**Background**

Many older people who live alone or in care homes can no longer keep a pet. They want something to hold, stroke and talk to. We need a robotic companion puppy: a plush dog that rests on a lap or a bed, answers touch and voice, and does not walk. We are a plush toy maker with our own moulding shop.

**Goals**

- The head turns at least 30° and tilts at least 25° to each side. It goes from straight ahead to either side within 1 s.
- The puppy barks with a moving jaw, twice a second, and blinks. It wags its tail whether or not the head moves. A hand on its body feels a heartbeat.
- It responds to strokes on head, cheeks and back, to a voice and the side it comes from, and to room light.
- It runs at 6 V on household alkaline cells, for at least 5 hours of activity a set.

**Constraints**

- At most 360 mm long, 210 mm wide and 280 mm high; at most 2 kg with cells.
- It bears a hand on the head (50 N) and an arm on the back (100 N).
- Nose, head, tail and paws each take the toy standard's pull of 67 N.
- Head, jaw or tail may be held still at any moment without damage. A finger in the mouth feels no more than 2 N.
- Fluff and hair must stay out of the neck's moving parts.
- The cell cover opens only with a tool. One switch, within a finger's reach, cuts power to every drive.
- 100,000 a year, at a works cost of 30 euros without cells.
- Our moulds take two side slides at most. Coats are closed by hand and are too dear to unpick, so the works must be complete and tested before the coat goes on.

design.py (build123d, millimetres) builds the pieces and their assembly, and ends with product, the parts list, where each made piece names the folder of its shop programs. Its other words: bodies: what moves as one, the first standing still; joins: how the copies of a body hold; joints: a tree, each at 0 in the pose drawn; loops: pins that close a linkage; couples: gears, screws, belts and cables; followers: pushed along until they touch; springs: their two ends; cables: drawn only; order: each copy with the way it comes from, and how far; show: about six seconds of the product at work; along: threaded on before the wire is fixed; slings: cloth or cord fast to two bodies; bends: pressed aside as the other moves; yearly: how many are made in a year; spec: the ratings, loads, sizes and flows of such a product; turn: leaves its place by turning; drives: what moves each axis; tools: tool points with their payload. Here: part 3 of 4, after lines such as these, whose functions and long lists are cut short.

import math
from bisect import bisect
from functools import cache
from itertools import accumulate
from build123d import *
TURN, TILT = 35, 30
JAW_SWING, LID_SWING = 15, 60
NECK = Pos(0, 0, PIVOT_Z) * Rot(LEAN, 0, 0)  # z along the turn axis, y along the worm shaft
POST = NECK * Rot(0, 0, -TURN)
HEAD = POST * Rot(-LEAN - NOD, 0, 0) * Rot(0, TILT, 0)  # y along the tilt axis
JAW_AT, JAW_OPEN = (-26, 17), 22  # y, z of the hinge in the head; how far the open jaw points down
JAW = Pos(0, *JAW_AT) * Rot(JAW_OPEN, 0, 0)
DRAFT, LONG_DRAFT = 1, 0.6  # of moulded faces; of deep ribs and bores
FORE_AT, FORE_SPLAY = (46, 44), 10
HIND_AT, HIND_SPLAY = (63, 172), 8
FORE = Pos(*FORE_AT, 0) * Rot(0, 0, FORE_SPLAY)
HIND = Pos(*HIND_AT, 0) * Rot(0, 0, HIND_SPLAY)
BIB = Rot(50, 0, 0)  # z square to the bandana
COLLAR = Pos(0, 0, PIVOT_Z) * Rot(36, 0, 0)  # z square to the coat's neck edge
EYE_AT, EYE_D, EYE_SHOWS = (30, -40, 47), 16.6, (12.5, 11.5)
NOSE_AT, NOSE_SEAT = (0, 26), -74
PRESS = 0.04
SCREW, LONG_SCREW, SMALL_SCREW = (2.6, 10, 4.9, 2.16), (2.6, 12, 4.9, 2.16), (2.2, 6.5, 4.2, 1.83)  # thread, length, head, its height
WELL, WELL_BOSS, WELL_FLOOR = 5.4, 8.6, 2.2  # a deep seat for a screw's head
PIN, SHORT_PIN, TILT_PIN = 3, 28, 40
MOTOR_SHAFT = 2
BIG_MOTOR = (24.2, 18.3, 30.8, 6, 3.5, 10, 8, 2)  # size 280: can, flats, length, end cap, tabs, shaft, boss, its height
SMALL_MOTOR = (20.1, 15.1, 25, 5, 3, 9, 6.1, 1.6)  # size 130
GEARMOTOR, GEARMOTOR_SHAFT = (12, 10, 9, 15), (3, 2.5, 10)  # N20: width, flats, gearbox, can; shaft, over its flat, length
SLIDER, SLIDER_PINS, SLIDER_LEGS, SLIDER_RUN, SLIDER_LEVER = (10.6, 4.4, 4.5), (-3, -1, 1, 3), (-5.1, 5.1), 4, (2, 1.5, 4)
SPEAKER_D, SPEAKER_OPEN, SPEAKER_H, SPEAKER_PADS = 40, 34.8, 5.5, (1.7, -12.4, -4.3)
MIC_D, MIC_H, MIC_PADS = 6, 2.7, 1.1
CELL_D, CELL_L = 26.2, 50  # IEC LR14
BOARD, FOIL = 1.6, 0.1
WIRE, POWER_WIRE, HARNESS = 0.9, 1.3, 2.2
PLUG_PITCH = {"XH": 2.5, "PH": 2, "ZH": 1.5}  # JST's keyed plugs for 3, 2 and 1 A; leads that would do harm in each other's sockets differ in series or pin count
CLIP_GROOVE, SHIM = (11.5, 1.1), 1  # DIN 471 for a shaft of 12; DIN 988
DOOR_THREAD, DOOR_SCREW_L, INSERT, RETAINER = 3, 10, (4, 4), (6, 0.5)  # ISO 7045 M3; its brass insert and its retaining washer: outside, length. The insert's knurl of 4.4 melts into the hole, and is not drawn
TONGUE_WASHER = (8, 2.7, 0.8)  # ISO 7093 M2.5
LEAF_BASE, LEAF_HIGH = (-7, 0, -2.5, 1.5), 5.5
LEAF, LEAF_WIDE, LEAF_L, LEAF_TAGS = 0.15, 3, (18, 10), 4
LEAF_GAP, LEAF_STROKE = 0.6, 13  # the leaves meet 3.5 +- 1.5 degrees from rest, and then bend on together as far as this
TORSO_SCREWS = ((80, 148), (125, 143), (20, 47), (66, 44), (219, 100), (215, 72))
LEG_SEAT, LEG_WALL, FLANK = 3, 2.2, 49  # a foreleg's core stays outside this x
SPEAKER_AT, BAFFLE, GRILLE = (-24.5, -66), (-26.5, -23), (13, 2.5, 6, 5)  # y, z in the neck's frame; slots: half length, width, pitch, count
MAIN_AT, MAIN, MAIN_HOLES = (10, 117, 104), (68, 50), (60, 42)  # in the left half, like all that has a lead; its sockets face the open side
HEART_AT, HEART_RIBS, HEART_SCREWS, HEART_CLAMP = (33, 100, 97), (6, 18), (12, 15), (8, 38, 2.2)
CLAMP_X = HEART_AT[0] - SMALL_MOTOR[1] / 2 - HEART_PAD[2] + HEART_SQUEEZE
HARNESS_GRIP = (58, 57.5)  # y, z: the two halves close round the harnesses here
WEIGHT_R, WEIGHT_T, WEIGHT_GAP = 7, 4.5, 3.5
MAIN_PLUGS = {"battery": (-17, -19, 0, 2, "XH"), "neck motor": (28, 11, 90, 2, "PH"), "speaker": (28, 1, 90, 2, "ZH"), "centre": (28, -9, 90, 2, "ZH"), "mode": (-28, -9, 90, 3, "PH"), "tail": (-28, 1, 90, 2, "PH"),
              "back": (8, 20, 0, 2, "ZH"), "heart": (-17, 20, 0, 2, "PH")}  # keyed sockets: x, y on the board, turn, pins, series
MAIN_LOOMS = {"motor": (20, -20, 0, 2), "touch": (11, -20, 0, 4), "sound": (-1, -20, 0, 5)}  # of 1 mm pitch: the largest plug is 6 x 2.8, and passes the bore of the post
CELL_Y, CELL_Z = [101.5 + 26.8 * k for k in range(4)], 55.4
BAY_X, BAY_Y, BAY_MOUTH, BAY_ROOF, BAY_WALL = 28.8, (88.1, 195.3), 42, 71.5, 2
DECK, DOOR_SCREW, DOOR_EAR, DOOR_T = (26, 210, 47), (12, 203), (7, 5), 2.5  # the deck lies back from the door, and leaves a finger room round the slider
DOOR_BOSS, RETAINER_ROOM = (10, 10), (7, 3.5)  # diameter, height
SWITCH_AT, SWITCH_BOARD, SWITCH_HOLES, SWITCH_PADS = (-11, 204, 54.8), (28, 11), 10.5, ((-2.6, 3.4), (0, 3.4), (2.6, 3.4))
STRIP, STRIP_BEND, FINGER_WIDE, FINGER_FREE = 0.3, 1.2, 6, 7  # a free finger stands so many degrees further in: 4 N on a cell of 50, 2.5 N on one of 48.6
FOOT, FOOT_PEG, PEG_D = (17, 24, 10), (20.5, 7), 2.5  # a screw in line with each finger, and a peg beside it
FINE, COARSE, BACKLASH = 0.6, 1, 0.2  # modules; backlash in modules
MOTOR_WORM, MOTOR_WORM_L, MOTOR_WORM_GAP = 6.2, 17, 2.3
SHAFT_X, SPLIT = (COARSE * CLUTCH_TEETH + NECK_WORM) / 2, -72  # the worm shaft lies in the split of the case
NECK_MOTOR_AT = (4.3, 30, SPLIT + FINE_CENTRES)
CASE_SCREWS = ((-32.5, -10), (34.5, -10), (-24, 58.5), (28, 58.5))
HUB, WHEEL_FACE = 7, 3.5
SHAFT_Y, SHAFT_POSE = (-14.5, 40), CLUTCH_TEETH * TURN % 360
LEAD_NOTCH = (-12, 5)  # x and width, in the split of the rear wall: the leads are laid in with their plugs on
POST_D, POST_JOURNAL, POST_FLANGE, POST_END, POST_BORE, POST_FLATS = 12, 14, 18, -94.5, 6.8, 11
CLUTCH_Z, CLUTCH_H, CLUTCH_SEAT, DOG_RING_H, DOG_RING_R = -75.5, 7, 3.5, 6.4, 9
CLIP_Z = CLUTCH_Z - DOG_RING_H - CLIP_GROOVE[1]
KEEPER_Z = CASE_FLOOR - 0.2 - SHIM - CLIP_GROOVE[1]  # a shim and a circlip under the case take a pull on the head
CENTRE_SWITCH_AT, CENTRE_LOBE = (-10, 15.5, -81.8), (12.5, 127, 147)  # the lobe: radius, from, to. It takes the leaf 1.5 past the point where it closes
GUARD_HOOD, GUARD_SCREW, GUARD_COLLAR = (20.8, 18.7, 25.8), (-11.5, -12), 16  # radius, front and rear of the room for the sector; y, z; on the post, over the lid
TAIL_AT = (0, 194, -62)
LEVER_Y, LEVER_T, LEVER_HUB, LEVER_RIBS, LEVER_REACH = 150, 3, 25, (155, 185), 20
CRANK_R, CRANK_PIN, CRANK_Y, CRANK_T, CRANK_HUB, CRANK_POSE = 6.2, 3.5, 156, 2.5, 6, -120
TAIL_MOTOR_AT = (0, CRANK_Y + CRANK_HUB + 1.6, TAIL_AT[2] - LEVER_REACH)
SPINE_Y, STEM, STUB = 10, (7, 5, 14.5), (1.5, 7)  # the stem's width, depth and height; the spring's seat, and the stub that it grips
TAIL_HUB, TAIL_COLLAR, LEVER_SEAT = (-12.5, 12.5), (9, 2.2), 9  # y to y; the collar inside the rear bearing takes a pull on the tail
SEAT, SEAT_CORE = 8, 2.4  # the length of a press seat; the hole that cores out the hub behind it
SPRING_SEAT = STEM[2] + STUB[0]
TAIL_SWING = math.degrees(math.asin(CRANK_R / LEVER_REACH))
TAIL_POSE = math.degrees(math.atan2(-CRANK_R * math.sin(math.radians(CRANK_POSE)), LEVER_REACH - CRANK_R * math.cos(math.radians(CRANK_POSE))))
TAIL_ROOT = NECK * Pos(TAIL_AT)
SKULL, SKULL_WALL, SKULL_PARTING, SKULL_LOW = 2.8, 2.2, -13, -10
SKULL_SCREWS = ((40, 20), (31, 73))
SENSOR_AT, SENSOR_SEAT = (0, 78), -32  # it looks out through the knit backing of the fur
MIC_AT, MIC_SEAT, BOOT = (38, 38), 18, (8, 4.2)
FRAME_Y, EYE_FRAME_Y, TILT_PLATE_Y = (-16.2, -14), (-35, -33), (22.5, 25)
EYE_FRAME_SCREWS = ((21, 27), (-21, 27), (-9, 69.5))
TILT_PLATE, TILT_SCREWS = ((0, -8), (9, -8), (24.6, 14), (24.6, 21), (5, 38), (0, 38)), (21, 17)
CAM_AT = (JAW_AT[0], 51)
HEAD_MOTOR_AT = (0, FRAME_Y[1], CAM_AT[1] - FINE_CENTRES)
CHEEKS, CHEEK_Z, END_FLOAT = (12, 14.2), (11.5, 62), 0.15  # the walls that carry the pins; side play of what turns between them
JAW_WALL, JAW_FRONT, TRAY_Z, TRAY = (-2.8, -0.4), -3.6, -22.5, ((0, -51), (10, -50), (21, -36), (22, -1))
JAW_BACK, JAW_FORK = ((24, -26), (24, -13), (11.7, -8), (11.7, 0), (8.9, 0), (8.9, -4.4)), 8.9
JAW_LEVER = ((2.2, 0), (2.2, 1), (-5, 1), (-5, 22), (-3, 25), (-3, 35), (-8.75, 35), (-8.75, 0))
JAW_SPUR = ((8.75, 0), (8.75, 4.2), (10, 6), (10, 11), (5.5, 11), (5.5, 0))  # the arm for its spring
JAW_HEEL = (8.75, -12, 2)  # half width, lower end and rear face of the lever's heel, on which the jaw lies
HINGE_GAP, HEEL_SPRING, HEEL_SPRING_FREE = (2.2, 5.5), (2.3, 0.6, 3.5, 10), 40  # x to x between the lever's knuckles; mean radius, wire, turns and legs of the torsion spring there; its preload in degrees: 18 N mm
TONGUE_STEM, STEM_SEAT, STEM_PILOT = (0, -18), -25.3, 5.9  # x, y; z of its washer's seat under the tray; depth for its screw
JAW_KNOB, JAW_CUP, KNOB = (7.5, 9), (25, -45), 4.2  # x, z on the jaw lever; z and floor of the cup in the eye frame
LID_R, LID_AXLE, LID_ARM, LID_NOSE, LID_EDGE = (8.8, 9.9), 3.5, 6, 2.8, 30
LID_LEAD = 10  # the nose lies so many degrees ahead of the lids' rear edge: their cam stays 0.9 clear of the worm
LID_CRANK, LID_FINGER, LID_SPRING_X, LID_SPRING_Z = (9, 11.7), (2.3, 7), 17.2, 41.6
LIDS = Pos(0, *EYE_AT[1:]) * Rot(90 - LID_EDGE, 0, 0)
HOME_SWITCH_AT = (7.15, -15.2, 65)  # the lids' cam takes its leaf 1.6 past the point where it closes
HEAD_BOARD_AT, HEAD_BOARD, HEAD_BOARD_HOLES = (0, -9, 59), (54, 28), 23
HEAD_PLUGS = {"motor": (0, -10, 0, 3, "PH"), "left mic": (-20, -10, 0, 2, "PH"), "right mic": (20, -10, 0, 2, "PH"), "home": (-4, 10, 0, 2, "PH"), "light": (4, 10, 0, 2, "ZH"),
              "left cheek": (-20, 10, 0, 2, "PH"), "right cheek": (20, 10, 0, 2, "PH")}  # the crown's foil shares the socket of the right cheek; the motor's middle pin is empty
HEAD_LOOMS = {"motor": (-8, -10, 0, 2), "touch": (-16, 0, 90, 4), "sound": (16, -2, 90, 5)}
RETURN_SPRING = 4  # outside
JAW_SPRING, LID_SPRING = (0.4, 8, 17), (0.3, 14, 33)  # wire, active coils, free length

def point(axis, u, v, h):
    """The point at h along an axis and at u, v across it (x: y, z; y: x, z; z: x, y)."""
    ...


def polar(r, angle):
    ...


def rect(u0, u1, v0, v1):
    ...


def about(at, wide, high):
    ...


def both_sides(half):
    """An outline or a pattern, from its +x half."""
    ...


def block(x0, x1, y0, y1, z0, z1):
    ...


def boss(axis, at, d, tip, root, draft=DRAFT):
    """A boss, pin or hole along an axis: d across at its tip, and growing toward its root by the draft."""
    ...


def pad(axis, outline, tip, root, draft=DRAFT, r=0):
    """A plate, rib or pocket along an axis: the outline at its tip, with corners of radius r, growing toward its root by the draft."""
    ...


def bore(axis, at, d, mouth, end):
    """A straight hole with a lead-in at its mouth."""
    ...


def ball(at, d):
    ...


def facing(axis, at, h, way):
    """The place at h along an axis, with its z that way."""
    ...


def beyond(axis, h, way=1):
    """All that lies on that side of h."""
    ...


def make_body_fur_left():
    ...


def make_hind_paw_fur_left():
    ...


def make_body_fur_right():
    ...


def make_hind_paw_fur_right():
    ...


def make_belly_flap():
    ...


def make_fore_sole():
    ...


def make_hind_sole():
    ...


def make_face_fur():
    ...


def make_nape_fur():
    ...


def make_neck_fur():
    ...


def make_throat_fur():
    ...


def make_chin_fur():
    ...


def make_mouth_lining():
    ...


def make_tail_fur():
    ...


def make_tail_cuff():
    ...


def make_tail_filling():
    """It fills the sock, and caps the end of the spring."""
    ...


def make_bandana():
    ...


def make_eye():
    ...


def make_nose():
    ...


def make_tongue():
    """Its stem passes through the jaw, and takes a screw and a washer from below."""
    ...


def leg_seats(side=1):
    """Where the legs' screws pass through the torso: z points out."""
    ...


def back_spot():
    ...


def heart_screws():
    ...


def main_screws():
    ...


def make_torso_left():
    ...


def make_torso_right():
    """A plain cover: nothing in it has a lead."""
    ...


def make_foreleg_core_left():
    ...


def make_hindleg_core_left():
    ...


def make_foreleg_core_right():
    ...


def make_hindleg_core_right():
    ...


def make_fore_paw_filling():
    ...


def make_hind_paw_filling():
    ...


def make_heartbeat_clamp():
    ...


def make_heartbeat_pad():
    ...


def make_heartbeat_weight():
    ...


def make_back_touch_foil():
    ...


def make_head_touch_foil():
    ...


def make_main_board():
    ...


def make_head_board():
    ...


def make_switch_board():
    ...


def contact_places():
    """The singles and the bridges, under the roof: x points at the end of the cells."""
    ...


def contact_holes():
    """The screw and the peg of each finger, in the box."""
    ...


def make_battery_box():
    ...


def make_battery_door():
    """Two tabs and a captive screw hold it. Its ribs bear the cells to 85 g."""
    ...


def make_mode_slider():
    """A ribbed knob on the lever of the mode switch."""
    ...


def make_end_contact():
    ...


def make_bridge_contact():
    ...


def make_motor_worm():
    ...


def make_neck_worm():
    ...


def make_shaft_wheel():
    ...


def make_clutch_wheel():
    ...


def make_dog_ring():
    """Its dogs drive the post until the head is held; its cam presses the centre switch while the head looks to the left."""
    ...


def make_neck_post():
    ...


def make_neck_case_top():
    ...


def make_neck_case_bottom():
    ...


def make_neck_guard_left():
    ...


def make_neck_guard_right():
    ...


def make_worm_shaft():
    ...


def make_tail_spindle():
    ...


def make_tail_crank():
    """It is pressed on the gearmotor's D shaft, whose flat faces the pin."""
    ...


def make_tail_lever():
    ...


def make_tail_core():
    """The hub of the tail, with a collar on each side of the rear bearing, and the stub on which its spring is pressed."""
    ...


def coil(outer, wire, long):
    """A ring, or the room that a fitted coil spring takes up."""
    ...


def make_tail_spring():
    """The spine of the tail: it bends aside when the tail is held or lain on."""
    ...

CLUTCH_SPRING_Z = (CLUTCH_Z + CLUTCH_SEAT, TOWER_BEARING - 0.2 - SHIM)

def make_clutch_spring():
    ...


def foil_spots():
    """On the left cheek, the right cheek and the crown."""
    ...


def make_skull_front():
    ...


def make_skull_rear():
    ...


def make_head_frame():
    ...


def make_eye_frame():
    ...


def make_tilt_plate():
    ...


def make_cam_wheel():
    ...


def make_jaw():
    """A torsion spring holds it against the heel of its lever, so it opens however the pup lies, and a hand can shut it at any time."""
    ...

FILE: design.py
def make_jaw_lever():
    """The cam pushes it forward and opens the jaw; its spring brings it back and lifts the jaw."""
    (front, rear), (wide, low, back), half = JAW_WALL, JAW_HEEL, JAW_FORK - END_FLOAT
    with BuildPart() as lever:
        add([*(pad("y", arm, front, rear, 0, r=0.4) for arm in (JAW_LEVER, JAW_SPUR)), pad("y", rect(-wide, wide, low, 0), back, rear, 0, r=1)])
        add([boss("x", (0, 0), HUB, -half, half, 0), ball(point("y", *JAW_KNOB, front), KNOB) & beyond("y", front, -1)])
        add([bore("x", (0, 0), PIN - PRESS, half, -half), pad("y", rect(*HINGE_GAP, -HUB / 2 - 0.1, HUB), -5, 5, 0)], mode=Mode.SUBTRACT)
    return lever.part


def make_heel_spring():
    """Its coil lies round the jaw's pin, and its legs squeeze jaw and heel together."""
    r, wire, turns, leg = HEEL_SPRING
    long = (turns + 1) * wire
    with BuildPart() as spring:
        add(boss("x", (0, 0), 2 * r + wire, 0, long, 0).cut(boss("x", (0, 0), 2 * r - wire, 0, long, 0)))
        add([boss("z", at, wire - 0.02, 0, -leg, 0) for at in ((wire / 2, r), (long - wire / 2, -r))])
    return spring.part


def make_eyelids():
    """Two lids on one cranked axle, which clears the cam wheel."""
    inner, outer = LID_R
    bar = LID_AXLE / 2 - 0.25
    with BuildPart() as lids:
        with BuildSketch():
            with Locations((EYE_AT[0], 0)):
                Circle(outer)
                Circle(inner, mode=Mode.SUBTRACT)
            split(bisect_by=Plane.XZ, keep=Keep.BOTTOM)
        revolve(axis=Axis.X, revolution_arc=90)
        add(boss("x", (0, 0), LID_AXLE, LID_CRANK[0], EYE_AT[0] - inner - 1, 0))
        add(boss("x", (0, 0), 5, EYE_AT[0] - outer - 0.6, EYE_AT[0] - inner + 0.1, 25))
        add(pad("z", rect(*LID_CRANK, -bar + 0.1, bar - 0.1), LID_ARM + bar, 0, LONG_DRAFT))
        add(block(0, LID_CRANK[0] + 1, -bar + 0.1, bar - 0.1, LID_ARM - bar, LID_ARM + bar))
        mirror(about=Plane.YZ)
        with BuildSketch(Plane.YZ.offset(LID_FINGER[0])):  # the finger that lies on the cam
            SlotArc(Edge.make_circle(LID_ARM, start_angle=0, end_angle=75 + LID_LEAD).rotate(Axis.Z, -LID_LEAD), 2 * LID_NOSE)
        extrude(amount=LID_FINGER[1] - LID_FINGER[0])
        add([block(LID_SPRING_X - 1.2, LID_SPRING_X + 1.2, -LID_ARM, 0, 0, 1.4), ball((LID_SPRING_X, -LID_ARM, 0), KNOB)])  # the spring's arm
    return lids.part


def spring_run(knob, wire, seat):
    """From a return spring's seat to where its end coil lies on the knob."""
    way = Vector(knob) - Vector(seat)
    return Vector(seat), Vector(knob) - way.normalized() * math.sqrt((KNOB / 2) ** 2 - (RETURN_SPRING / 2 - wire) ** 2)

JAW_SPRING_ENDS = spring_run((JAW * Pos(point("y", *JAW_KNOB, JAW_WALL[0]))).position, JAW_SPRING[0], (JAW_KNOB[0], JAW_CUP[1] + 0.05, JAW_CUP[0] - 0.2))
LID_SPRING_ENDS = spring_run((LIDS * Pos(LID_SPRING_X, -LID_ARM, 0)).position, LID_SPRING[0], (LID_SPRING_X, FRAME_Y[0], LID_SPRING_Z))


def make_jaw_spring():
    return coil(RETURN_SPRING, JAW_SPRING[0], math.dist(*JAW_SPRING_ENDS))


def make_lid_spring():
    return coil(RETURN_SPRING, LID_SPRING[0], math.dist(*LID_SPRING_ENDS))


def make_microphone_boot():
    with BuildPart() as boot:
        add(boss("z", (0, 0), BOOT[0], 0, BOOT[1], 0))
        add([boss("z", (0, 0), 0.95 * MIC_D, 0, MIC_H + 0.3, 0), boss("z", (0, 0), 4, 0, BOOT[1], 0)], mode=Mode.SUBTRACT)
    return boot.part


# ================================================================ bought parts, to their catalogue sizes
def tapping_screw(d, long, head, high):
    with BuildPart() as screw:
        with BuildSketch(Plane.XZ):
            Polygon((0, -long), (0.1 * d, -long), (d / 2, 0.8 * d - long), (d / 2, 0), (head / 2, 0), (head / 2, 0.58 * high), (head / 3, high), (0, high), align=None)
        revolve(axis=Axis.Z)
        add([pad("z", about((0, 0), *arm), high / 2, high, 15) for arm in ((head / 2.6, 0.3), (0.3, head / 2.6))], mode=Mode.SUBTRACT)
    return screw.part


def knurl(d, start, end):
    """The grooves of a straight knurl; its crests, which stand 0.1 proud and bite, are drawn flush"""
    return [Rot(0, 0, 45 * k) * pad("z", ((d / 2 - 0.1, 0), (d / 2 + 0.1, -0.2), (d / 2 + 0.1, 0.2)), start, end, 0) for k in range(8)]


def knurled_pin(long, start):
    with BuildPart() as pin:
        Cylinder(PIN / 2, long, align=(Align.CENTER, Align.CENTER, Align.MIN))
        chamfer(pin.edges().filter_by(GeomType.CIRCLE), 0.3)
        add(knurl(PIN, start, start + SEAT), mode=Mode.SUBTRACT)
    return pin.part


def motor_can(can, flats, long, cap, tabs, shaft, collar, high):
    with BuildPart() as motor:
        for less, top, length in ((0, 0, long - cap), (1, cap - long, cap)):  # the drawn can, and the plastic end cap
            with BuildSketch(Plane.XY.offset(top)):
                Circle((can - less) / 2)
                Rectangle(can + 1, flats - less, mode=Mode.INTERSECT)
            extrude(amount=-length)
        fillet(motor.faces().sort_by(Axis.Z)[-1].edges(), 0.9)
        add([boss("z", (0, 0), collar, 0, high, 0), boss("z", (0, 0), collar, -long, -long - tabs / 2, 0)])
        add([pad("z", about((side * can * 0.33, 0), 0.4, can / 10), -long, -long - tabs, 0) for side in (1, -1)])
        Cylinder(MOTOR_SHAFT / 2 + 0.02, 2 * high + 2, mode=Mode.SUBTRACT)
    return motor.part


def motor_shaft(*sizes):
    long, _, high = sizes[-3:]
    with BuildPart() as shaft:
        add(boss("z", (0, 0), MOTOR_SHAFT, -high - 0.9, long, 0))
        chamfer(shaft.edges().group_by(Axis.Z)[-1], 0.2)
        add(knurl(MOTOR_SHAFT, long - 5, long - 1), mode=Mode.SUBTRACT)
    return shaft.part


def gearmotor_case():
    wide, flats, gears, can = GEARMOTOR
    with BuildPart() as motor:
        add([pad("z", about((0, 0), wide, flats), *span, 0) for span in ((0, -1.5), (1 - gears, -gears))])  # the plates of the gearbox
        add([*(boss("z", (side * (wide / 2 - 1.1), side * (1.1 - flats / 2)), 2, -1, -gears, 0) for side in (1, -1)), boss("z", (-1.8, -1.8), 5.8, -gears, 4 - gears, 0), boss("z", (0, 0), 4, 0, 0.8, 0)])
        with BuildSketch(Plane.XY.offset(-gears)):
            Circle(wide / 2)
            Rectangle(wide + 1, flats, mode=Mode.INTERSECT)
        extrude(amount=-can)
        add([boss("z", (0, 0), 5, -gears - can, -gears - can - 1, 0), *(pad("z", about((side * 4, 0), 0.4, 1.8), -gears - can, -gears - can - 3, 0) for side in (1, -1))])
        Cylinder(GEARMOTOR_SHAFT[0] / 2 + 0.03, 4, mode=Mode.SUBTRACT)
    return motor.part


def gearmotor_shaft():
    d, flat, long = GEARMOTOR_SHAFT
    with BuildPart() as shaft:
        add([boss("z", (0, 0), d, -2, long, 0), boss("z", (0, 0), 7.6, -4.5, -1.7, 0)])  # with the last gear
        add(block(-d, d, flat - d / 2, d, 1, long), mode=Mode.SUBTRACT)
    return shaft.part


def leaf_strip(x0, x1, y):
    return block(x0, x1, y - LEAF, y, (LEAF_HIGH - LEAF_WIDE) / 2, (LEAF_HIGH + LEAF_WIDE) / 2)


def leaf_switch_base():
    with BuildPart() as base:
        add(block(*LEAF_BASE, 0, LEAF_HIGH))
        add([leaf_strip(LEAF_BASE[0] - LEAF_TAGS, LEAF_BASE[0], y) for y in (0, -LEAF_GAP - LEAF)])  # its solder tags
    return base.part


def leaf_switch_leaf(long, y=0):
    with BuildPart() as leaf:
        add(leaf_strip(0, long, y))
    return leaf.part


def slide_switch_body():
    long, wide, high = SLIDER
    with BuildPart() as body:
        add([pad("z", about((0, 0), long - 0.4, wide - 0.4), 0, high, 0), pad("z", about((0, 0), long, wide), 0.8, high, 0)])
        add([*(pad("z", about((x, 0), 0.6, 0.4), -3.2, 0.8, 0) for x in SLIDER_PINS), *(pad("z", about((x, 0), 0.3, 1.1), -3, 1, 0) for x in SLIDER_LEGS)])
        add(pad("z", about((0, 0), SLIDER_RUN + 2.2, 1.7), high - 1, high, 0), mode=Mode.SUBTRACT)
    return body.part


def slide_switch_lever():
    with BuildPart() as lever:
        add(pad("z", about((-SLIDER_RUN / 2, 0), *SLIDER_LEVER[:2]), SLIDER[2] - 0.95, SLIDER[2] + SLIDER_LEVER[2], 0))
    return lever.part


def speaker_basket():
    rim, inner = SPEAKER_D / 2, SPEAKER_OPEN / 2
    with BuildPart() as basket:
        with BuildSketch(Plane.XZ):  # the gasket, the pressed tray and the magnet
            Polygon((0, -3), (16.3, -3), (16.6, -0.7), (inner, -0.7), (inner, 0), (rim, 0), (rim, -1.2), (17.1, -1.2), (16.7, -3.5), (8.5, -3.5), (8.5, -SPEAKER_H), (0, -SPEAKER_H), align=None)
        revolve(axis=Axis.Z)
        with PolarLocations(12.4, 6):
            Hole(1.75)
        add([pad("z", about((0, SPEAKER_PADS[1]), 6.5, 7), -3.5, -4.1, 0), *(boss("z", (side * SPEAKER_PADS[0], SPEAKER_PADS[1]), 2.7, -4.1, SPEAKER_PADS[2], 0) for side in (1, -1))])
    return basket.part


def speaker_cone():
    line = ((0, -0.9), (3, -1.2), (6.1, -2.4), (13.8, -0.7), (15.2, -0.4), (16.6, -0.7), (SPEAKER_OPEN / 2 - 0.02, -0.7))
    with BuildPart() as cone:
        with BuildSketch(Plane.XZ):
            Polygon(*line, *((r, z + 0.25) for r, z in line[::-1]), align=None)
        revolve(axis=Axis.Z)
    return cone.part


def microphone():
    with BuildPart() as capsule:
        Cylinder(MIC_D / 2, MIC_H, align=(Align.CENTER, Align.CENTER, Align.MIN))
        fillet(capsule.edges().group_by(Axis.Z)[-1], 0.25)
        add([boss("z", (0, 0), 4.4, MIC_H, MIC_H + 0.2, 0), *(boss("z", (side * MIC_PADS, 0), 1.3, 0, -0.2, 0) for side in (1, -1))])
    return capsule.part


def light_sensor():
    with BuildPart() as sensor:
        add([boss("z", (0, 0), 5.8, 0, 1, 0), boss("z", (0, 0), 5, 1, 6.1, 0), *(pad("z", about((side * 1.27, 0), 0.5, 0.5), -4, 0, 0) for side in (1, -1))])
        with Locations((0, 0, 6.1)):
            Sphere(2.5, arc_size1=0, align=(Align.CENTER, Align.CENTER, Align.MIN))
    return sensor.part


def c_cell():
    with BuildPart() as cell:
        add(boss("x", (0, 0), CELL_D, -CELL_L / 2, CELL_L / 2 - 1.5, 0))
        fillet(cell.edges().filter_by(GeomType.CIRCLE), 1)
        add(boss("x", (0, 0), 7, 0, CELL_L / 2, 0))
    return cell.part


def circlip():
    """DIN 471 12 x 1."""
    inner, lug, band, gap = CLIP_GROOVE[0] / 2, 3.3, 1.8, 3.3
    with BuildPart() as ring:
        with BuildSketch():
            with Locations((0, 0.2 * band)):
                Circle(inner + 0.8 * band)
            with Locations((0, -0.6 * inner)):
                Rectangle(gap + 6.8, inner + lug, align=(Align.CENTER, Align.MAX))
            Circle(inner + lug, mode=Mode.INTERSECT)
            Circle(inner, mode=Mode.SUBTRACT)
            Rectangle(gap, 2 * (inner + lug), align=(Align.CENTER, Align.MAX), mode=Mode.SUBTRACT)
            with Locations((-3.35, -6.5), (3.35, -6.5)):
                Circle(0.85, mode=Mode.SUBTRACT)
        extrude(amount=1)
    return ring.part


def shim_ring():
    """DIN 988 12 x 18 x 1."""
    return coil(18, 2.97, SHIM)


def ring(outer, inner, thick):
    """A washer or an insert."""
    return coil(outer, (outer - inner) / 2, thick)


def machine_screw(d, long, head=5.6, high=2.4):
    """ISO 7045."""
    with BuildPart() as screw:
        with BuildSketch(Plane.XZ):
            Polygon((0, -long), (0.38 * d, -long), (d / 2, 0.12 * d - long), (d / 2, 0), (head / 2, 0), (head / 2, 0.45 * high), (head / 3.5, high), (0, high), align=None)
        revolve(axis=Axis.Z)
        add([pad("z", about((0, 0), *arm), high / 2, high, 15) for arm in ((head / 2.6, 0.3), (0.3, head / 2.6))], mode=Mode.SUBTRACT)
    return screw.part


# ================================================================ where the pieces lie
def screw_at(axis, at, h, way):
    """A screw whose head bears at h, and which points that way."""
    return facing(axis, at, h, -way)


def worm_on(motor, toward, reach):
    """The worm on a motor's shaft, turned so that its thread lies in a gap of the wheel, which is at the angle toward and reach from the motor's face."""
    return motor * Pos(0, 0, MOTOR_WORM_GAP) * Rot(0, 0, toward + 180 - 360 * (reach - MOTOR_WORM_GAP) / (math.pi * FINE))


def on_shaft(y):
    return NECK * Pos(SHAFT_X, y, SPLIT) * Rot(0, SHAFT_POSE, 0)


def along(ends):
    return Plane(ends[0], z_dir=ends[1] - ends[0]).location


NECK_MOTOR = NECK * Plane(NECK_MOTOR_AT, (0, 1, 0), (1, 0, 0)).location
HEAD_MOTOR = HEAD * Plane(HEAD_MOTOR_AT, (1, 0, 0), (0, -1, 0)).location
HEART_MOTOR = Plane(HEART_AT, (0, 0, 1), (0, -1, 0)).location
CLAMP = Plane((CLAMP_X, HEART_AT[1] + HEART_SCREWS[0], HEART_AT[2]), (0, 0, 1), (-1, 0, 0)).location
TAIL_MOTOR = NECK * Plane(TAIL_MOTOR_AT, (0, 0, -1), (0, -1, 0)).location
CRANK = NECK * Pos(0, CRANK_Y, TAIL_MOTOR_AT[2]) * Rot(0, CRANK_POSE, 0) * Rot(0, 0, 180)
CENTRE_SWITCH = NECK * Pos(CENTRE_SWITCH_AT) * Rot(0, 0, -90)
HOME_SWITCH = HEAD * Plane(HOME_SWITCH_AT, (0, 0, -1), (-1, 0, 0)).location
HEEL_SPRING_AT = HEAD * JAW * Pos(HINGE_GAP[0] + 0.3, 0, 0)
TONGUE_SEAT = HEAD * JAW * screw_at("z", TONGUE_STEM, STEM_SEAT, 1)
INSERT_AT = Pos(*DOOR_SCREW, BAY_MOUTH + RETAINER_ROOM[1])
MODE_SWITCH = Pos(SWITCH_AT) * Rot(180, 0, 0)
SPEAKER = NECK * Plane((0, *SPEAKER_AT), (1, 0, 0), (0, -1, 0)).location
MAIN_BOARD = Plane(MAIN_AT, (0, -1, 0), (-1, 0, 0)).location
HEAD_PCB = HEAD * Plane(HEAD_BOARD_AT, (-1, 0, 0), (0, 1, 0)).location
SENSOR = HEAD * Plane(point("y", *SENSOR_AT, SENSOR_SEAT + 1), (1, 0, 0), (0, -1, 0)).location
MICS = [HEAD * Plane(point("y", *at, MIC_SEAT - BOOT[1]), (1, 0, 0), (0, 1, 0)).location for at in both_sides((MIC_AT,))]
TAIL_PLACE = TAIL_ROOT * Rot(0, TAIL_POSE, 0)
LEVER = TAIL_PLACE * Pos(0, LEVER_Y - TAIL_AT[1], 0)
FORE_RIGHT, HIND_RIGHT = (Pos(-x, y, 0) * Rot(0, 0, -splay) for (x, y), splay in ((FORE_AT, FORE_SPLAY), (HIND_AT, HIND_SPLAY)))
EYES = both_sides(((EYE_AT[0], EYE_AT[2]),))
HERE = Location()

if __name__ == "__main__":
    screw, long_screw, small_screw, short_pin, cell = tapping_screw(*SCREW), tapping_screw(*LONG_SCREW), tapping_screw(*SMALL_SCREW), knurled_pin(SHORT_PIN, (SHORT_PIN - SEAT) / 2), c_cell()
    small_can, small_shaft, mic, shim, clip = motor_can(*SMALL_MOTOR), motor_shaft(*SMALL_MOTOR), microphone(), shim_ring(), circlip()
    leaf_base, long_leaf, short_leaf = leaf_switch_base(), leaf_switch_leaf(LEAF_L[0]), leaf_switch_leaf(LEAF_L[1], -LEAF_GAP - LEAF)
    fore_sole, hind_sole, fore_filling, hind_filling, eye, boot, foil = make_fore_sole(), make_hind_sole(), make_fore_paw_filling(), make_hind_paw_filling(), make_eye(), make_microphone_boot(), make_head_touch_foil()
    worm, single, bridge = make_motor_worm(), make_end_contact(), make_bridge_contact()
    assembly = Compound(children=[
        HERE * make_torso_left(),  # Torso left-1
        HERE * make_torso_right(),  # Torso right-1
        *[screw_at("x", at, -WELL_FLOOR, 1) * screw for at in TORSO_SCREWS],  # Torso screw
        FORE * make_foreleg_core_left(),  # Foreleg core left-1
        FORE_RIGHT * make_foreleg_core_right(),  # Foreleg core right-1
        HIND * make_hindleg_core_left(),  # Hindleg core left-1
        HIND_RIGHT * make_hindleg_core_right(),  # Hindleg core right-1
        *[seat * screw_at("z", (0, 0), -LEG_SEAT, 1) * screw for side in (1, -1) for seat in leg_seats(side)],  # Leg screw
        *[leg * fore_filling for leg in (FORE, FORE_RIGHT)],  # Fore paw filling
        *[leg * hind_filling for leg in (HIND, HIND_RIGHT)],  # Hind paw filling
        HERE * make_body_fur_left(),  # Body fur left-1
        HERE * make_body_fur_right(),  # Body fur right-1
        HERE * make_hind_paw_fur_left(),  # Hind paw fur left-1
        HERE * make_hind_paw_fur_right(),  # Hind paw fur right-1
        HERE * make_belly_flap(),  # Belly flap-1
        *[leg * fore_sole for leg in (FORE, FORE_RIGHT)],  # Fore sole
        *[leg * hind_sole for leg in (HIND, HIND_RIGHT)],  # Hind sole
        BIB * make_bandana(),  # Bandana-1
        SPEAKER * speaker_basket(),  # Speaker-1
        SPEAKER * speaker_cone(),  # Speaker cone-1
        MAIN_BOARD * make_main_board(),  # Main board-1
        *[screw_at("x", at, MAIN_AT[0] - BOARD, 1) * screw for at in main_screws()],  # Board screw
        back_spot() * make_back_touch_foil(),  # Back touch foil-1
        HEART_MOTOR * small_can,  # Heartbeat motor-1
        HEART_MOTOR * small_shaft,  # Heartbeat motor shaft-1
        HEART_MOTOR * Pos(0, 0, WEIGHT_GAP) * Rot(0, 0, 180) * make_heartbeat_weight(),  # Heartbeat weight-1
        CLAMP * make_heartbeat_clamp(),  # Heartbeat clamp-1
        CLAMP * make_heartbeat_pad(),  # Heartbeat pad-1
        *[screw_at("x", at, CLAMP_X - HEART_CLAMP[2], 1) * screw for at in heart_screws()],  # Clamp screw
        HERE * make_battery_box(),  # Battery box-1
        HERE * make_battery_door(),  # Battery door-1
        screw_at("z", DOOR_SCREW, BAY_MOUTH - DOOR_T, 1) * machine_screw(DOOR_THREAD, DOOR_SCREW_L),  # Door screw-1
        INSERT_AT * Pos(0, 0, -RETAINER[1]) * ring(RETAINER[0], DOOR_THREAD, RETAINER[1]),  # Door screw retainer-1
        INSERT_AT * ring(INSERT[0], DOOR_THREAD, INSERT[1]),  # Door insert-1
        *[place * single for place in contact_places()[0]],  # End contact
        *[place * bridge for place in contact_places()[1]],  # Bridge contact
        *[screw_at("z", holes[0], BAY_ROOF - STRIP, 1) * small_screw for holes in contact_holes()],  # Contact screw
        *[Pos(0, y, CELL_Z) * Rot(0, 0, 180 * (k + 1)) * cell for k, y in enumerate(CELL_Y)],  # C cell
        MODE_SWITCH * Pos(0, 0, -BOARD) * make_switch_board(),  # Switch board-1
        MODE_SWITCH * slide_switch_body(),  # Mode switch-1
        MODE_SWITCH * slide_switch_lever(),  # Mode switch lever-1
        MODE_SWITCH * Pos(-SLIDER_RUN / 2, 0, SLIDER[2] + 0.2) * make_mode_slider(),  # Mode slider-1
        *[MODE_SWITCH * screw_at("z", (side * SWITCH_HOLES, 0), -BOARD, 1) * small_screw for side in (1, -1)],  # Switch board screw
        NECK * make_neck_case_top(),  # Neck case top-1
        NECK * make_neck_case_bottom(),  # Neck case bottom-1
        *[NECK * screw_at("z", at, SPLIT - WELL_FLOOR, 1) * screw for at in CASE_SCREWS],  # Case screw
        NECK_MOTOR * motor_can(*BIG_MOTOR),  # Neck motor-1
        NECK_MOTOR * motor_shaft(*BIG_MOTOR),  # Neck motor shaft-1
        worm_on(NECK_MOTOR, -90, SHAFT_X - NECK_MOTOR_AT[0]) * worm,  # Motor worm-1
        on_shaft(SHAFT_Y[0]) * make_worm_shaft(),  # Worm shaft-1
        on_shaft(NECK_MOTOR_AT[1]) * make_shaft_wheel(),  # Shaft wheel-1
        on_shaft(0) * Rot(-90, 0, 0) * make_neck_worm(),  # Neck worm-1
        POST * make_neck_post(),  # Neck post-1
        *[POST * Pos(0, 0, z) * shim for z in (CLUTCH_SPRING_Z[1], KEEPER_Z + CLIP_GROOVE[1])],  # Shim ring
        POST * Pos(0, 0, CLUTCH_SPRING_Z[0]) * make_clutch_spring(),  # Clutch spring-1
        POST * Pos(0, 0, CLUTCH_Z) * make_clutch_wheel(),  # Clutch wheel-1
        POST * Pos(0, 0, CLUTCH_Z) * make_dog_ring(),  # Dog ring-1
        *[POST * Pos(0, 0, z + 0.1) * clip for z in (CLIP_Z, KEEPER_Z)],  # Circlip
        POST * make_neck_guard_left(),  # Neck guard left-1
        POST * make_neck_guard_right(),  # Neck guard right-1
        POST * screw_at("x", GUARD_SCREW, -WELL_FLOOR, 1) * small_screw,  # Guard screw-1
        CENTRE_SWITCH * leaf_base,  # Centre switch-1
        CENTRE_SWITCH * long_leaf,  # Centre switch lever-1
        CENTRE_SWITCH * short_leaf,  # Centre switch contact-1
        TAIL_MOTOR * gearmotor_case(),  # Tail motor-1
        CRANK * Plane((0, CRANK_Y - TAIL_MOTOR_AT[1], 0), (-1, 0, 0), (0, 1, 0)).location * gearmotor_shaft(),  # Tail motor shaft-1
        CRANK * make_tail_crank(),  # Tail crank-1
        LEVER * make_tail_lever(),  # Tail lever-1
        LEVER * Pos(0, LEVER_HUB - LEVER_SEAT, 0) * make_tail_spindle(),  # Tail spindle-1
        TAIL_PLACE * make_tail_core(),  # Tail core-1
        TAIL_PLACE * Pos(0, SPINE_Y, SPRING_SEAT) * make_tail_spring(),  # Tail spring-1
        TAIL_PLACE * make_tail_filling(),  # Tail filling-1
        TAIL_ROOT * make_tail_cuff(),  # Tail cuff-1
        TAIL_ROOT * make_tail_fur(),  # Tail fur-1
        HEAD * make_head_frame(),  # Head frame-1
        HEAD * make_eye_frame(),  # Eye frame-1
        *[HEAD * screw_at("y", at, EYE_FRAME_Y[0], 1) * screw for at in EYE_FRAME_SCREWS],  # Eye frame screw
        HEAD * make_tilt_plate(),  # Tilt plate-1
        *[HEAD * screw_at("y", at, TILT_PLATE_Y[1], -1) * screw for at in both_sides((TILT_SCREWS,))],  # Tilt plate screw
        HEAD * facing("y", (0, 0), TILT_PLATE_Y[1] - 0.5, -1) * knurled_pin(TILT_PIN, 4),  # Tilt pin-1
        HEAD_MOTOR * small_can,  # Head motor-1
        HEAD_MOTOR * small_shaft,  # Head motor shaft-1
        worm_on(HEAD_MOTOR, 90, HEAD_MOTOR_AT[1] - CAM_AT[0]) * worm,  # Motor worm-2
        HEAD * Pos(0, *CAM_AT) * make_cam_wheel(),  # Cam wheel-1
        *[HEAD * facing("x", at, -SHORT_PIN / 2, 1) * short_pin for at in (CAM_AT, JAW_AT)],  # Pivot pin
        HOME_SWITCH * leaf_base,  # Home switch-1
        HOME_SWITCH * long_leaf,  # Home switch lever-1
        HOME_SWITCH * short_leaf,  # Home switch contact-1
        HEAD * JAW * make_jaw(),  # Jaw-1
        HEAD * JAW * make_jaw_lever(),  # Jaw lever-1
        HEAD * JAW * make_mouth_lining(),  # Mouth lining-1
        HEAD * JAW * make_tongue(),  # Tongue-1
        TONGUE_SEAT * ring(*TONGUE_WASHER),  # Tongue washer-1
        TONGUE_SEAT * Pos(0, 0, TONGUE_WASHER[2]) * small_screw,  # Tongue screw-1
        HEEL_SPRING_AT * make_heel_spring(),  # Heel spring-1
        HEAD * JAW * make_chin_fur(),  # Chin fur-1
        HEAD * along(JAW_SPRING_ENDS) * make_jaw_spring(),  # Jaw spring-1
        HEAD * LIDS * make_eyelids(),  # Eyelids-1
        HEAD * along(LID_SPRING_ENDS) * make_lid_spring(),  # Lid spring-1
        *[HEAD * facing("y", at, EYE_AT[1], -1) * eye for at in EYES],  # Eye
        *[HEAD * screw_at("y", at, EYE_FRAME_Y[1], -1) * small_screw for at in EYES],  # Eye screw
        HEAD_PCB * make_head_board(),  # Head board-1
        *[HEAD_PCB * screw_at("z", (side * HEAD_BOARD_HOLES, 0), BOARD, -1) * small_screw for side in (1, -1)],  # Head board screw
        HEAD * make_skull_front(),  # Skull front-1
        HEAD * make_skull_rear(),  # Skull rear-1
        *[HEAD * screw_at("y", at, FRAME_Y[1] + WELL_FLOOR, -1) * long_screw for at in both_sides(SKULL_SCREWS)],  # Skull screw
        HEAD * Pos(point("y", *NOSE_AT, NOSE_SEAT)) * make_nose(),  # Nose-1
        HEAD * screw_at("y", NOSE_AT, NOSE_SEAT + SKULL_WALL, -1) * screw,  # Nose screw-1
        SENSOR * light_sensor(),  # Light sensor-1
        *[place * boot for place in MICS],  # Microphone boot
        *[place * Pos(0, 0, 0.1) * mic for place in MICS],  # Microphone
        *[HEAD * spot * foil for spot in foil_spots()],  # Head touch foil
        HEAD * make_face_fur(),  # Face fur-1
        HEAD * make_nape_fur(),  # Nape fur-1
        HEAD * make_throat_fur(),  # Throat fur-1
        COLLAR * make_neck_fur(),  # Neck fur-1
    ])


# ================================================================ leads
def located(place, *p):
    return tuple((place * Pos(*p)).position)


def heading(place, *v):
    return tuple((place * Pos(*v)).position - place.position)


def plug_pins(plug):
    x, y, turn, pins, series = plug
    return [(x + u, y + v) for u, v in (polar(PLUG_PITCH[series] * (k - (pins - 1) / 2), turn) for k in range(pins))]


def socket(body, board, plug, pin=None, rise=5):
    """The way into one pin of a board's socket, or into its middle."""
    spot = plug[:2] if pin is None else plug_pins(plug)[pin]
    return stretch(body, board, (*spot, BOARD + rise), (*spot, BOARD))


def stretch(body, place, *points, aside=(0, 0, 0)):
    return [(body, Vector(located(place, *(Vector(p) + Vector(aside))))) for p in points]


def cable(d, colour, *runs):
    """A lead through its points; at each it heads between the last leg and the next, nearer to the shorter one."""
    points = [p for part in runs for p in part]
    legs = [(b[1] - a[1]).normalized() for a, b in zip(points, points[1:])]
    heads = [legs[0], *((a * (q[1] - p[1]).length + b * (p[1] - o[1]).length).normalized() for a, b, o, p, q in zip(legs, legs[1:], points, points[1:], points[2:])), legs[-1]]
    return {"d": d, "finish": f"{colour} plastic", "through": [[body, tuple(p), tuple(head)] for (body, p), head in zip(points, heads)]}

def leads():
    main = lambda name, pin, rise=8: socket("frame", MAIN_BOARD, MAIN_PLUGS[name], pin, rise)
    head = lambda name, pin, rise=3: socket("head", HEAD_PCB, HEAD_PLUGS[name], pin, rise)
    body, neck, skull = (lambda *p, name=name, place=place, **k: stretch(name, place, *p, **k) for name, place in (("frame", HERE), ("frame", NECK), ("head", HEAD)))
    tag = lambda k: (LEAF_BASE[0] - LEAF_TAGS + 0.5, -LEAF / 2 - k * (LEAF_GAP + LEAF), LEAF_HIGH / 2)
    notch = lambda dx, dz: neck(*((LEAD_NOTCH[0] + dx, y, SPLIT + dz) for y in (50, 59)))
    out = [cable(POWER_WIRE, "red", body(*((-FOOT_PEG[0], CELL_Y[0] + FOOT_PEG[1], z) for z in (BAY_ROOF, 77)), (-16, 117, 84), (-9, 131, 85)), main("battery", 0, rise=10)),
           cable(POWER_WIRE, "black", body(*((-FOOT_PEG[0], CELL_Y[3] + FOOT_PEG[1], z) for z in (BAY_ROOF, 77)), (-16, 181, 83), (-10, 143, 83)), main("battery", 1, rise=10)),
           cable(POWER_WIRE, "red", neck((-29.8, 38, -54.5), (-30.3, 42, -57), (-26, 46, -64), (-16, 46, -70)), notch(-0.8, 1), neck((-10, 68, -66)), main("neck motor", 1)),
           cable(POWER_WIRE, "black", neck((-29.8, 22, -54.5), (-30.4, 25, -59), (-29, 38, -67), (-17, 44, -72)), notch(-0.8, -0.6), neck((-10, 68, -68)), main("neck motor", 0)),
           cable(WIRE, "yellow", body(located(back_spot(), 0, 0, 0), (6.5, 112.5, 151), (4, 112, 141), (-2, 110, 131)), main("back", 0)),
           cable(WIRE, "yellow", skull(located(foil_spots()[2], 0, 0, 0), (0, 13, 82.5), (8, 20, 72), (14, 31, 58), (0, 39, 48), (-14, 31, 58), (-20, 14, 68)), head("right cheek", 0))]
    for k, (side, colour) in enumerate(((1, "red"), (-1, "black"))):
        apart = (0.6 * side, 0, 0)
        out += [cable(WIRE, colour, stretch("frame", SPEAKER, (side * SPEAKER_PADS[0], *SPEAKER_PADS[1:])), neck((-1, -19.3, -84), (-4, -17, -94), (-14, -4, -99), (-18, 30, -98), (-17, 58, -94), (-10, 70, -80), aside=apart), main("speaker", k)),
                cable(WIRE, colour, stretch("frame", CENTRE_SWITCH, tag(k)), neck((-10.4, 34, -78), (-10.4, 43, -74.5), aside=apart), notch(1.1, 0.6 * side), neck((-8, 68, -77 + 0.6 * side)), main("centre", k)),
                cable(WIRE, colour, stretch("frame", HEART_MOTOR, (side * 6.6, 0, -28)), body((31, 133, 97 + 6 * side), (24, 135 + side, 110), (16, 134 + side, 132), (5, 134 + side, 135), (-2, 134 + side, 130)), main("heart", 1 - k)),
                cable(WIRE, colour, stretch("frame", TAIL_MOTOR, (4 * side, 0, -26.5)), neck((-2, 195, -88 - side), (-4, 186, -99), (-6, 160, -101), (-6, 137, -93), aside=apart), main("tail", 1 - k)),
                cable(WIRE, colour, stretch("head", HEAD_MOTOR, (side * 6.6, 0, -28)), skull((6.4 * side, 18, 38), (4 * side, 15, 46), (2 * side, 4, 49)), head("motor", 2 * k)),
                cable(WIRE, colour, stretch("head", HOME_SWITCH, tag(k)), skull((4.4, -14, 80), (4, -9, 81.5), (4, -2, 77), aside=apart), head("home", k)),
                cable(WIRE, colour, stretch("head", SENSOR, (1.27 * side, 0, -4)), skull((-1, -24, 79), (-3, -14, 82.5), (-4, -2, 77), aside=apart), head("light", k)),
                cable(WIRE, "yellow", skull(located(foil_spots()[k], 0, 0, 0), (49.2 * side, -24, 17), (48.3 * side, -14, 19), (46 * side, -5, 32), (35 * side, 1, 58), (25 * side, 0, 67)), head(("left cheek", "right cheek")[k], k))]
        out += [cable(WIRE, colour, stretch("head", MICS[j], (side * MIC_PADS, 0, -0.1), (side * MIC_PADS, 0, -4)),  # with a loop, so that it is plugged in before the skull is shut
                      skull(*((x * ear + 0.6 * side, y, z) for x, y, z in ((31, 4, 43), (25, 14, 47), (21, 28, 48), (17, 30, 58), (20, 18, 62), (21, 7, 53)))), head(name, k)) for j, (ear, name) in enumerate(((1, "left mic"), (-1, "right mic")))]
    for k, (name, x, y) in enumerate((("motor", 1.3, -1.2), ("touch", 1.3, 1.2), ("sound", -1.3, 0))):
        side, lane = math.copysign(1, x), HARNESS * (1 - k)
        out.append(cable(HARNESS, "grey", socket("frame", MAIN_BOARD, MAIN_LOOMS[name], rise=8 + 2.5 * k)[::-1], body((-5 - 2.5 * k, 90 + 3 * k, 83), (lane - 3, 79, 72), (lane, 69, 60), (lane, *HARNESS_GRIP)), neck((lane, 12, -106), (x, y, POST_END - 3)),
                         stretch("neck", POST, (x, y, -70), (x, y, -19), (4.8 * side, y, -8.5)), skull((10 * side, 1 + y, 9), (15.5 * side, 7 + y, 33), (14 * side, 11 + y, 46)), socket("head", HEAD_PCB, HEAD_LOOMS[name], rise=9)))
    for k, colour in enumerate(("orange", "black", "blue")):
        out.append(cable(WIRE, colour, stretch("frame", MODE_SWITCH, (*SWITCH_PADS[k], -BOARD), (*SWITCH_PADS[k], -8)), body((-11, 201, 75), (-10, 186, 85), (-7, 155, 93), aside=(1.2 * k - 1.2, 0, 0)), main("mode", k)))
    return out


# ================================================================ the product
def made(name, material, finish, **more):
    return {name: {"folder": name.lower().replace(" ", "_"), "material": material, "finish": finish, **more}}


def bought(names, what, **more):
    return {name: {"bought": what, **more} for name in names.split(", ")}


def copies(name, count):
    return [f"{name}-{k + 1}" for k in range(count)]


def put(names, source=None, travel=30, place=HERE, **more):
    """One step of the order; source is the way it comes from, in the frame of place."""
    return {"put": [names] if isinstance(names, str) else names, **({"from": heading(place, *source), "travel": travel} if source else {}), **more}


def group(name, *steps):
    return {"group": name, "steps": steps}


def hinge(name, on, moves, place, axis, span=None, **more):
    return {"name": name, "type": "hinge", "on": on, "moves": moves, "at": located(place, 0, 0, 0), "axis": heading(place, *axis), **({"range": span} if span else {}), **more}


def slide(name, on, place, axis, span):
    return {**hinge(name, on, name, place, axis, span), "type": "slide"}


def leg_steps(name, hand, side, place, copy, screws):
    return [group(f"{name} {hand}".lower(), put(f"{name}leg core {hand}-1"), put(f"{name} paw filling-{copy}", (-side, 0, 0), 60, place)), put(f"@{name} {hand}".lower(), (side, 0, 0), 90, place),
            put([f"Leg screw-{k}" for k in screws], (-side, 0, 0), 12, place)]


X, Y, Z, BACK_X, BACK_Y, BACK_Z = (1, 0, 0), (0, 1, 0), (0, 0, 1), (-1, 0, 0), (0, -1, 0), (0, 0, -1)
FUR, SKIN, SHELL_GREY, GEAR_WHITE, CASE_BLACK, MOUTH_RED = "#dfb980 fabric", "#d4ae76 plastic", "#d9d4c7 plastic", "white plastic", "#2b2b2e plastic", "#4a1414 plastic"
POM = "acetal (POM)"
MOTOR_280, MOTOR_130 = "small brushed DC motor 280, 6 V, 9500 rpm, knurled shaft", "small brushed DC motor 130, 6 V, 12500 rpm, knurled shaft"
MOTOR_N20, LEAF_SWITCH = "micro metal gear motor N20, 6 V, 200 rpm", "leaf switch, normally open, 0.5 A, leaf 18 x 3, 3 mm travel"
SLIDE_SWITCH, LOUDSPEAKER = "slide switch SP3T, 3 positions, 10.6 x 4.4, 2 mm travel, lever 4", "small loudspeaker 40 x 5.5, 8 ohm, 1 W"
FURS = ("Body fur left", "Body fur right", "Hind paw fur left", "Hind paw fur right", "Belly flap", "Face fur", "Nape fur", "Chin fur", "Throat fur", "Neck fur", "Tail cuff", "Tail fur", "Hind sole")

product = {
    "name": "Companion puppy, golden",
    "yearly": 100000,
    "pieces": {name: entry for part in (
        *(made(name, "fabric", FUR) for name in FURS),
        made("Fore sole", "fabric", "#b5603f fabric"), made("Bandana", "fabric", "#c8102e fabric"), made("Mouth lining", "fabric", "#5a1a18 fabric"),
        *(made(name, "foam", "white") for name in ("Fore paw filling", "Hind paw filling", "Tail filling", "Heartbeat pad")),
        made("Eye", "PC", "#24130b plastic"), made("Nose", "PVC", "black plastic"), made("Tongue", "PVC", "#c4605a plastic"), made("Eyelids", POM, "#3a2414 plastic"),  # the PVC is a soft toy grade
        *(made(name, "ABS", SHELL_GREY) for name in ("Foreleg core left", "Foreleg core right", "Hindleg core left", "Hindleg core right", "Battery box", "Battery door")),
        *(made(name, "ABS", SKIN) for name in ("Torso left", "Torso right", "Neck guard left", "Neck guard right")),
        *(made(name, POM, SKIN) for name in ("Neck case top", "Neck case bottom")),
        *(made(name, "ABS", MOUTH_RED) for name in ("Skull front", "Skull rear", "Jaw")),
        made("Head frame", "PA6-GF30", CASE_BLACK),  # ABS would yield under a pull on the head
        *(made(name, "ABS", CASE_BLACK) for name in ("Eye frame", "Heartbeat clamp", "Mode slider")),
        *(made(name, POM, GEAR_WHITE) for name in ("Shaft wheel", "Clutch wheel", "Neck post", "Tilt plate", "Cam wheel", "Jaw lever", "Tail lever")),
        *(made(name, "PA6", "#ece6d2 plastic") for name in ("Motor worm", "Neck worm", "Dog ring", "Tail crank")),
        made("Tail core", "PP", GEAR_WHITE), made("Microphone boot", "silicone", "black rubber"), made("Heartbeat weight", "zinc", "zinc"),
        made("Worm shaft", "mild steel S235", "steel"), made("Tail spindle", "alloy steel 42CrMo4", "steel"),
        *(made(name, "spring steel", "steel") for name in ("Clutch spring", "Jaw spring", "Lid spring", "Tail spring")), made("Heel spring", "spring steel", "steel", flexible=True),
        *(made(name, "stainless spring steel 301", "nickel", flexible=True) for name in ("End contact", "Bridge contact")),
        *(made(name, "copper", "copper") for name in ("Back touch foil", "Head touch foil")),
        *(made(name, "FR4", "green") for name in ("Main board", "Head board", "Switch board")),
        bought("Torso screw, Leg screw, Board screw, Clamp screw, Case screw, Eye frame screw, Tilt plate screw, Nose screw", "TAPPING 2.6x10"),
        bought("Skull screw", "TAPPING 2.6x12"),
        bought("Contact screw, Switch board screw, Eye screw, Head board screw, Guard screw, Tongue screw", "TAPPING 2.2x6.5"),
        bought("Tongue washer", "large washer ISO 7093 M2.5", material="steel", finish="zinc steel", grams=0.28),
        bought("Door screw", f"ISO7045 M{DOOR_THREAD}x{DOOR_SCREW_L}"),
        bought("Door insert", "brass heat-set insert M3 x 4, knurled to 4.4", material="brass", finish="brass", grams=0.2, threads=[{"male": False, "d": DOOR_THREAD, "pitch": 0.5, "from": [0, 0, 0], "to": [0, 0, INSERT[1]]}]),
        bought("Door screw retainer", "retaining washer for M3, 6 x 0.5, grips the thread", material="PA6", finish="white plastic", grams=0.01, threads=[{"male": False, "d": DOOR_THREAD, "pitch": 0.5, "from": [0, 0, 0], "to": [0, 0, RETAINER[1]]}]),
        bought("Pivot pin", f"knurled pin 3 x {SHORT_PIN}, knurled in the middle", material="steel", finish="steel", grams=1.5),
        bought("Tilt pin", f"knurled pin 3 x {TILT_PIN}, knurled near one end", material="steel", finish="steel", grams=2.2),
        bought("Shim ring", "shim ring 12 x 18 x 1, steel, DIN 988", material="steel strip, cold rolled", finish="steel", grams=1.11),
        bought("Circlip", "shaft circlip DIN 471 12 x 1, groove 11.5 x 1.1", material="spring steel", finish="blackened spring steel", grams=0.5, flexible=True),
        bought("Neck motor", MOTOR_280, material="steel", finish="zinc steel", grams=41.5), bought("Neck motor shaft", MOTOR_280, material="steel", finish="steel", grams=0.3),
        bought("Head motor, Heartbeat motor", MOTOR_130, material="steel", finish="zinc steel", grams=16.6), bought("Head motor shaft, Heartbeat motor shaft", MOTOR_130, material="steel", finish="steel", grams=0.3),
        bought("Tail motor", MOTOR_N20, material="steel", finish="zinc steel", grams=8.5), bought("Tail motor shaft", MOTOR_N20, material="steel", finish="steel", grams=1.5),
        bought("Centre switch, Home switch", LEAF_SWITCH, material="pbt", finish="black plastic", grams=0.25),
        bought("Centre switch lever, Home switch lever", LEAF_SWITCH, material="phosphor bronze", finish="silver-plated", grams=0.07, flexible=True),
        bought("Centre switch contact, Home switch contact", LEAF_SWITCH, material="phosphor bronze", finish="silver-plated", grams=0.04, flexible=True),
        bought("Mode switch", SLIDE_SWITCH, material="zinc steel", finish="zinc steel", grams=0.46), bought("Mode switch lever", SLIDE_SWITCH, material="pom", finish="black plastic", grams=0.04),
        bought("Speaker", LOUDSPEAKER, material="zinc steel", finish="zinc steel", grams=10.6), bought("Speaker cone", LOUDSPEAKER, material="polyester film", finish="black", grams=0.32, flexible=True),
        bought("Microphone", "electret microphone, 6 mm, 2 V, -42 dB", material="aluminium", finish="aluminium", grams=0.25),
        bought("Light sensor", "ambient light sensor, phototransistor 5 mm", material="epoxy", finish="clear", grams=0.3),
        bought("C cell", "alkaline C cell LR14, 1.5 V, 7.5 Ah", material="steel", finish="#22252b paint", grams=70),
    ) for name, entry in part.items()},
    "bodies": {
        "frame": ["Torso left-1"],
        "neck": ["Neck post-1", *copies("Shim ring", 2), *copies("Circlip", 2), "Neck guard left-1", "Neck guard right-1", "Guard screw-1",
                 "Clutch spring-1", "Clutch wheel-1", "Dog ring-1"],  # the clutch wheel rides over the dogs and turns on the post when the head is held
        "head": ["Head frame-1", "Eye frame-1", *copies("Eye frame screw", 3), "Tilt plate-1", *copies("Tilt plate screw", 2), "Tilt pin-1", "Head motor-1", "Home switch-1", "Home switch contact-1", "Jaw spring-1", "Lid spring-1", *copies("Eye", 2),
                 *copies("Eye screw", 2), "Head board-1", *copies("Head board screw", 2), "Skull front-1", "Skull rear-1", *copies("Skull screw", 4), "Nose-1", "Nose screw-1", "Light sensor-1", *copies("Microphone boot", 2),
                 *copies("Microphone", 2), *copies("Head touch foil", 3), "Face fur-1", "Nape fur-1"],
        "jaw lever": ["Jaw lever-1", "Pivot pin-2", "Heel spring-1"],
        "jaw": ["Jaw-1", "Mouth lining-1", "Tongue-1", "Tongue washer-1", "Tongue screw-1", "Chin fur-1"],
        "lids": ["Eyelids-1"],
        "tail": ["Tail lever-1", "Tail spindle-1", "Tail core-1", "Tail spring-1", "Tail filling-1", "Tail fur-1"],
        "crank": ["Tail motor shaft-1", "Tail crank-1"],
        "cam": ["Cam wheel-1", "Pivot pin-1"],
        "shaft": ["Worm shaft-1", "Shaft wheel-1", "Neck worm-1"],
        "neck rotor": ["Neck motor shaft-1", "Motor worm-1"],
        "head rotor": ["Head motor shaft-1", "Motor worm-2"],
        "heart": ["Heartbeat motor shaft-1", "Heartbeat weight-1"],
        "centre lever": ["Centre switch lever-1"],
        "home lever": ["Home switch lever-1"],
        "mode": ["Mode switch lever-1", "Mode slider-1"],
    },
    "joins": [
        # The belly flap is sewn along its left edge, and closes on its right with hook-and-loop tape, which is not drawn
        *([a + "-1", b + "-1", "sew"] for a, b in (("Body fur left", "Body fur right"), ("Hind paw fur left", "Body fur left"), ("Hind paw fur right", "Body fur right"), ("Belly flap", "Hind paw fur left"), ("Bandana", "Body fur left"),
                                                  ("Nape fur", "Face fur"), ("Chin fur", "Mouth lining"), ("Neck fur", "Body fur left"), ("Neck fur", "Body fur right"), ("Throat fur", "Neck fur"),
                                                  ("Tail cuff", "Body fur left"), ("Tail cuff", "Body fur right"), ("Tail cuff", "Tail fur"))),
        ["Fore sole-1", "Body fur left-1", "sew"], ["Fore sole-2", "Body fur right-1", "sew"], ["Hind sole-1", "Hind paw fur left-1", "sew"], ["Hind sole-2", "Hind paw fur right-1", "sew"],
        *([a + "-1", b + "-1", "glue"] for a, b in (("Body fur left", "Torso left"), ("Body fur right", "Torso right"), ("Face fur", "Skull front"), ("Mouth lining", "Jaw"), ("Tongue", "Mouth lining"), ("Speaker", "Torso left"),
                                                   ("Back touch foil", "Torso left"), ("Tail fur", "Tail filling"), ("Neck guard left", "Neck guard right"), ("Heartbeat pad", "Heartbeat clamp"), ("Light sensor", "Skull front"),
                                                   ("Neck fur", "Face fur"), ("Throat fur", "Nape fur"))),
        *([f"{leg} paw filling-{k}", f"{leg}leg core {hand}-1", "glue"] for leg in ("Fore", "Hind") for k, hand in ((1, "left"), (2, "right"))),
        *([foil, shell, "glue"] for foil, shell in zip(copies("Head touch foil", 3), ("Skull front-1", "Skull front-1", "Skull rear-1"))),
        *([a + "-1", b + "-1", "press"] for a, b in (("Motor worm", "Neck motor shaft"), ("Shaft wheel", "Worm shaft"), ("Neck worm", "Worm shaft"), ("Tail crank", "Tail motor shaft"), ("Tail lever", "Tail spindle"), ("Tail core", "Tail spindle"),
                                                    ("Pivot pin", "Cam wheel"), ("Tilt pin", "Tilt plate"), ("Tail spring", "Tail core"), ("Tail filling", "Tail spring"), ("Mode slider", "Mode switch lever"), ("Door insert", "Battery box"))),
        ["Motor worm-2", "Head motor shaft-1", "press"], ["Pivot pin-2", "Jaw lever-1", "press"], ["Heartbeat weight-1", "Heartbeat motor shaft-1", "crimp"],
        *(join for k in (1, 2) for join in ([f"Microphone-{k}", f"Microphone boot-{k}", "press"], [f"Microphone boot-{k}", "Skull rear-1", "press"])),
        ["Mode switch-1", "Switch board-1", "solder"],
    ],
    "joints": [
        hinge("turn", "frame", "neck", NECK, Z, [0, 2 * TURN]),
        hinge("tilt", "neck", "head", HEAD, Y, [-2 * TILT, 0]),
        hinge("cam", "head", "cam", HEAD * Pos(0, *CAM_AT), X),  # the controller rocks it between 0 and the end of the blink; it can go right round
        hinge("jaw lever", "head", "jaw lever", HEAD * JAW, X, [-JAW_SWING, 0]),
        hinge("jaw", "head", "jaw", HEAD * JAW, X, [-JAW_SWING, 0]),  # the range of the bark; a hand can lift the jaw further, off its lever
        hinge("lids", "head", "lids", HEAD * LIDS, X, [0, LID_SWING]),
        hinge("tail", "frame", "tail", LEVER * Pos(0, LEVER_HUB / 2, 0), Y, [-TAIL_SWING - TAIL_POSE, TAIL_SWING - TAIL_POSE]),
        hinge("tail crank", "frame", "crank", TAIL_MOTOR, Z),
        hinge("worm shaft", "frame", "shaft", on_shaft(0), Y),
        hinge("neck rotor", "frame", "neck rotor", NECK_MOTOR, Z),
        hinge("head rotor", "head", "head rotor", HEAD_MOTOR, Z),
        hinge("heartbeat", "frame", "heart", HEART_MOTOR, Z),
        hinge("centre lever", "frame", "centre lever", CENTRE_SWITCH * Pos(0, 0, LEAF_HIGH / 2), BACK_Z, [0, LEAF_STROKE], flexes="Centre switch lever-1"),
        hinge("home lever", "head", "home lever", HOME_SWITCH * Pos(0, 0, LEAF_HIGH / 2), BACK_Z, [0, LEAF_STROKE], flexes="Home switch lever-1"),
        slide("mode", "frame", MODE_SWITCH * Pos(0, 0, SLIDER[2] / 2), X, [0, SLIDER_RUN]),
    ],
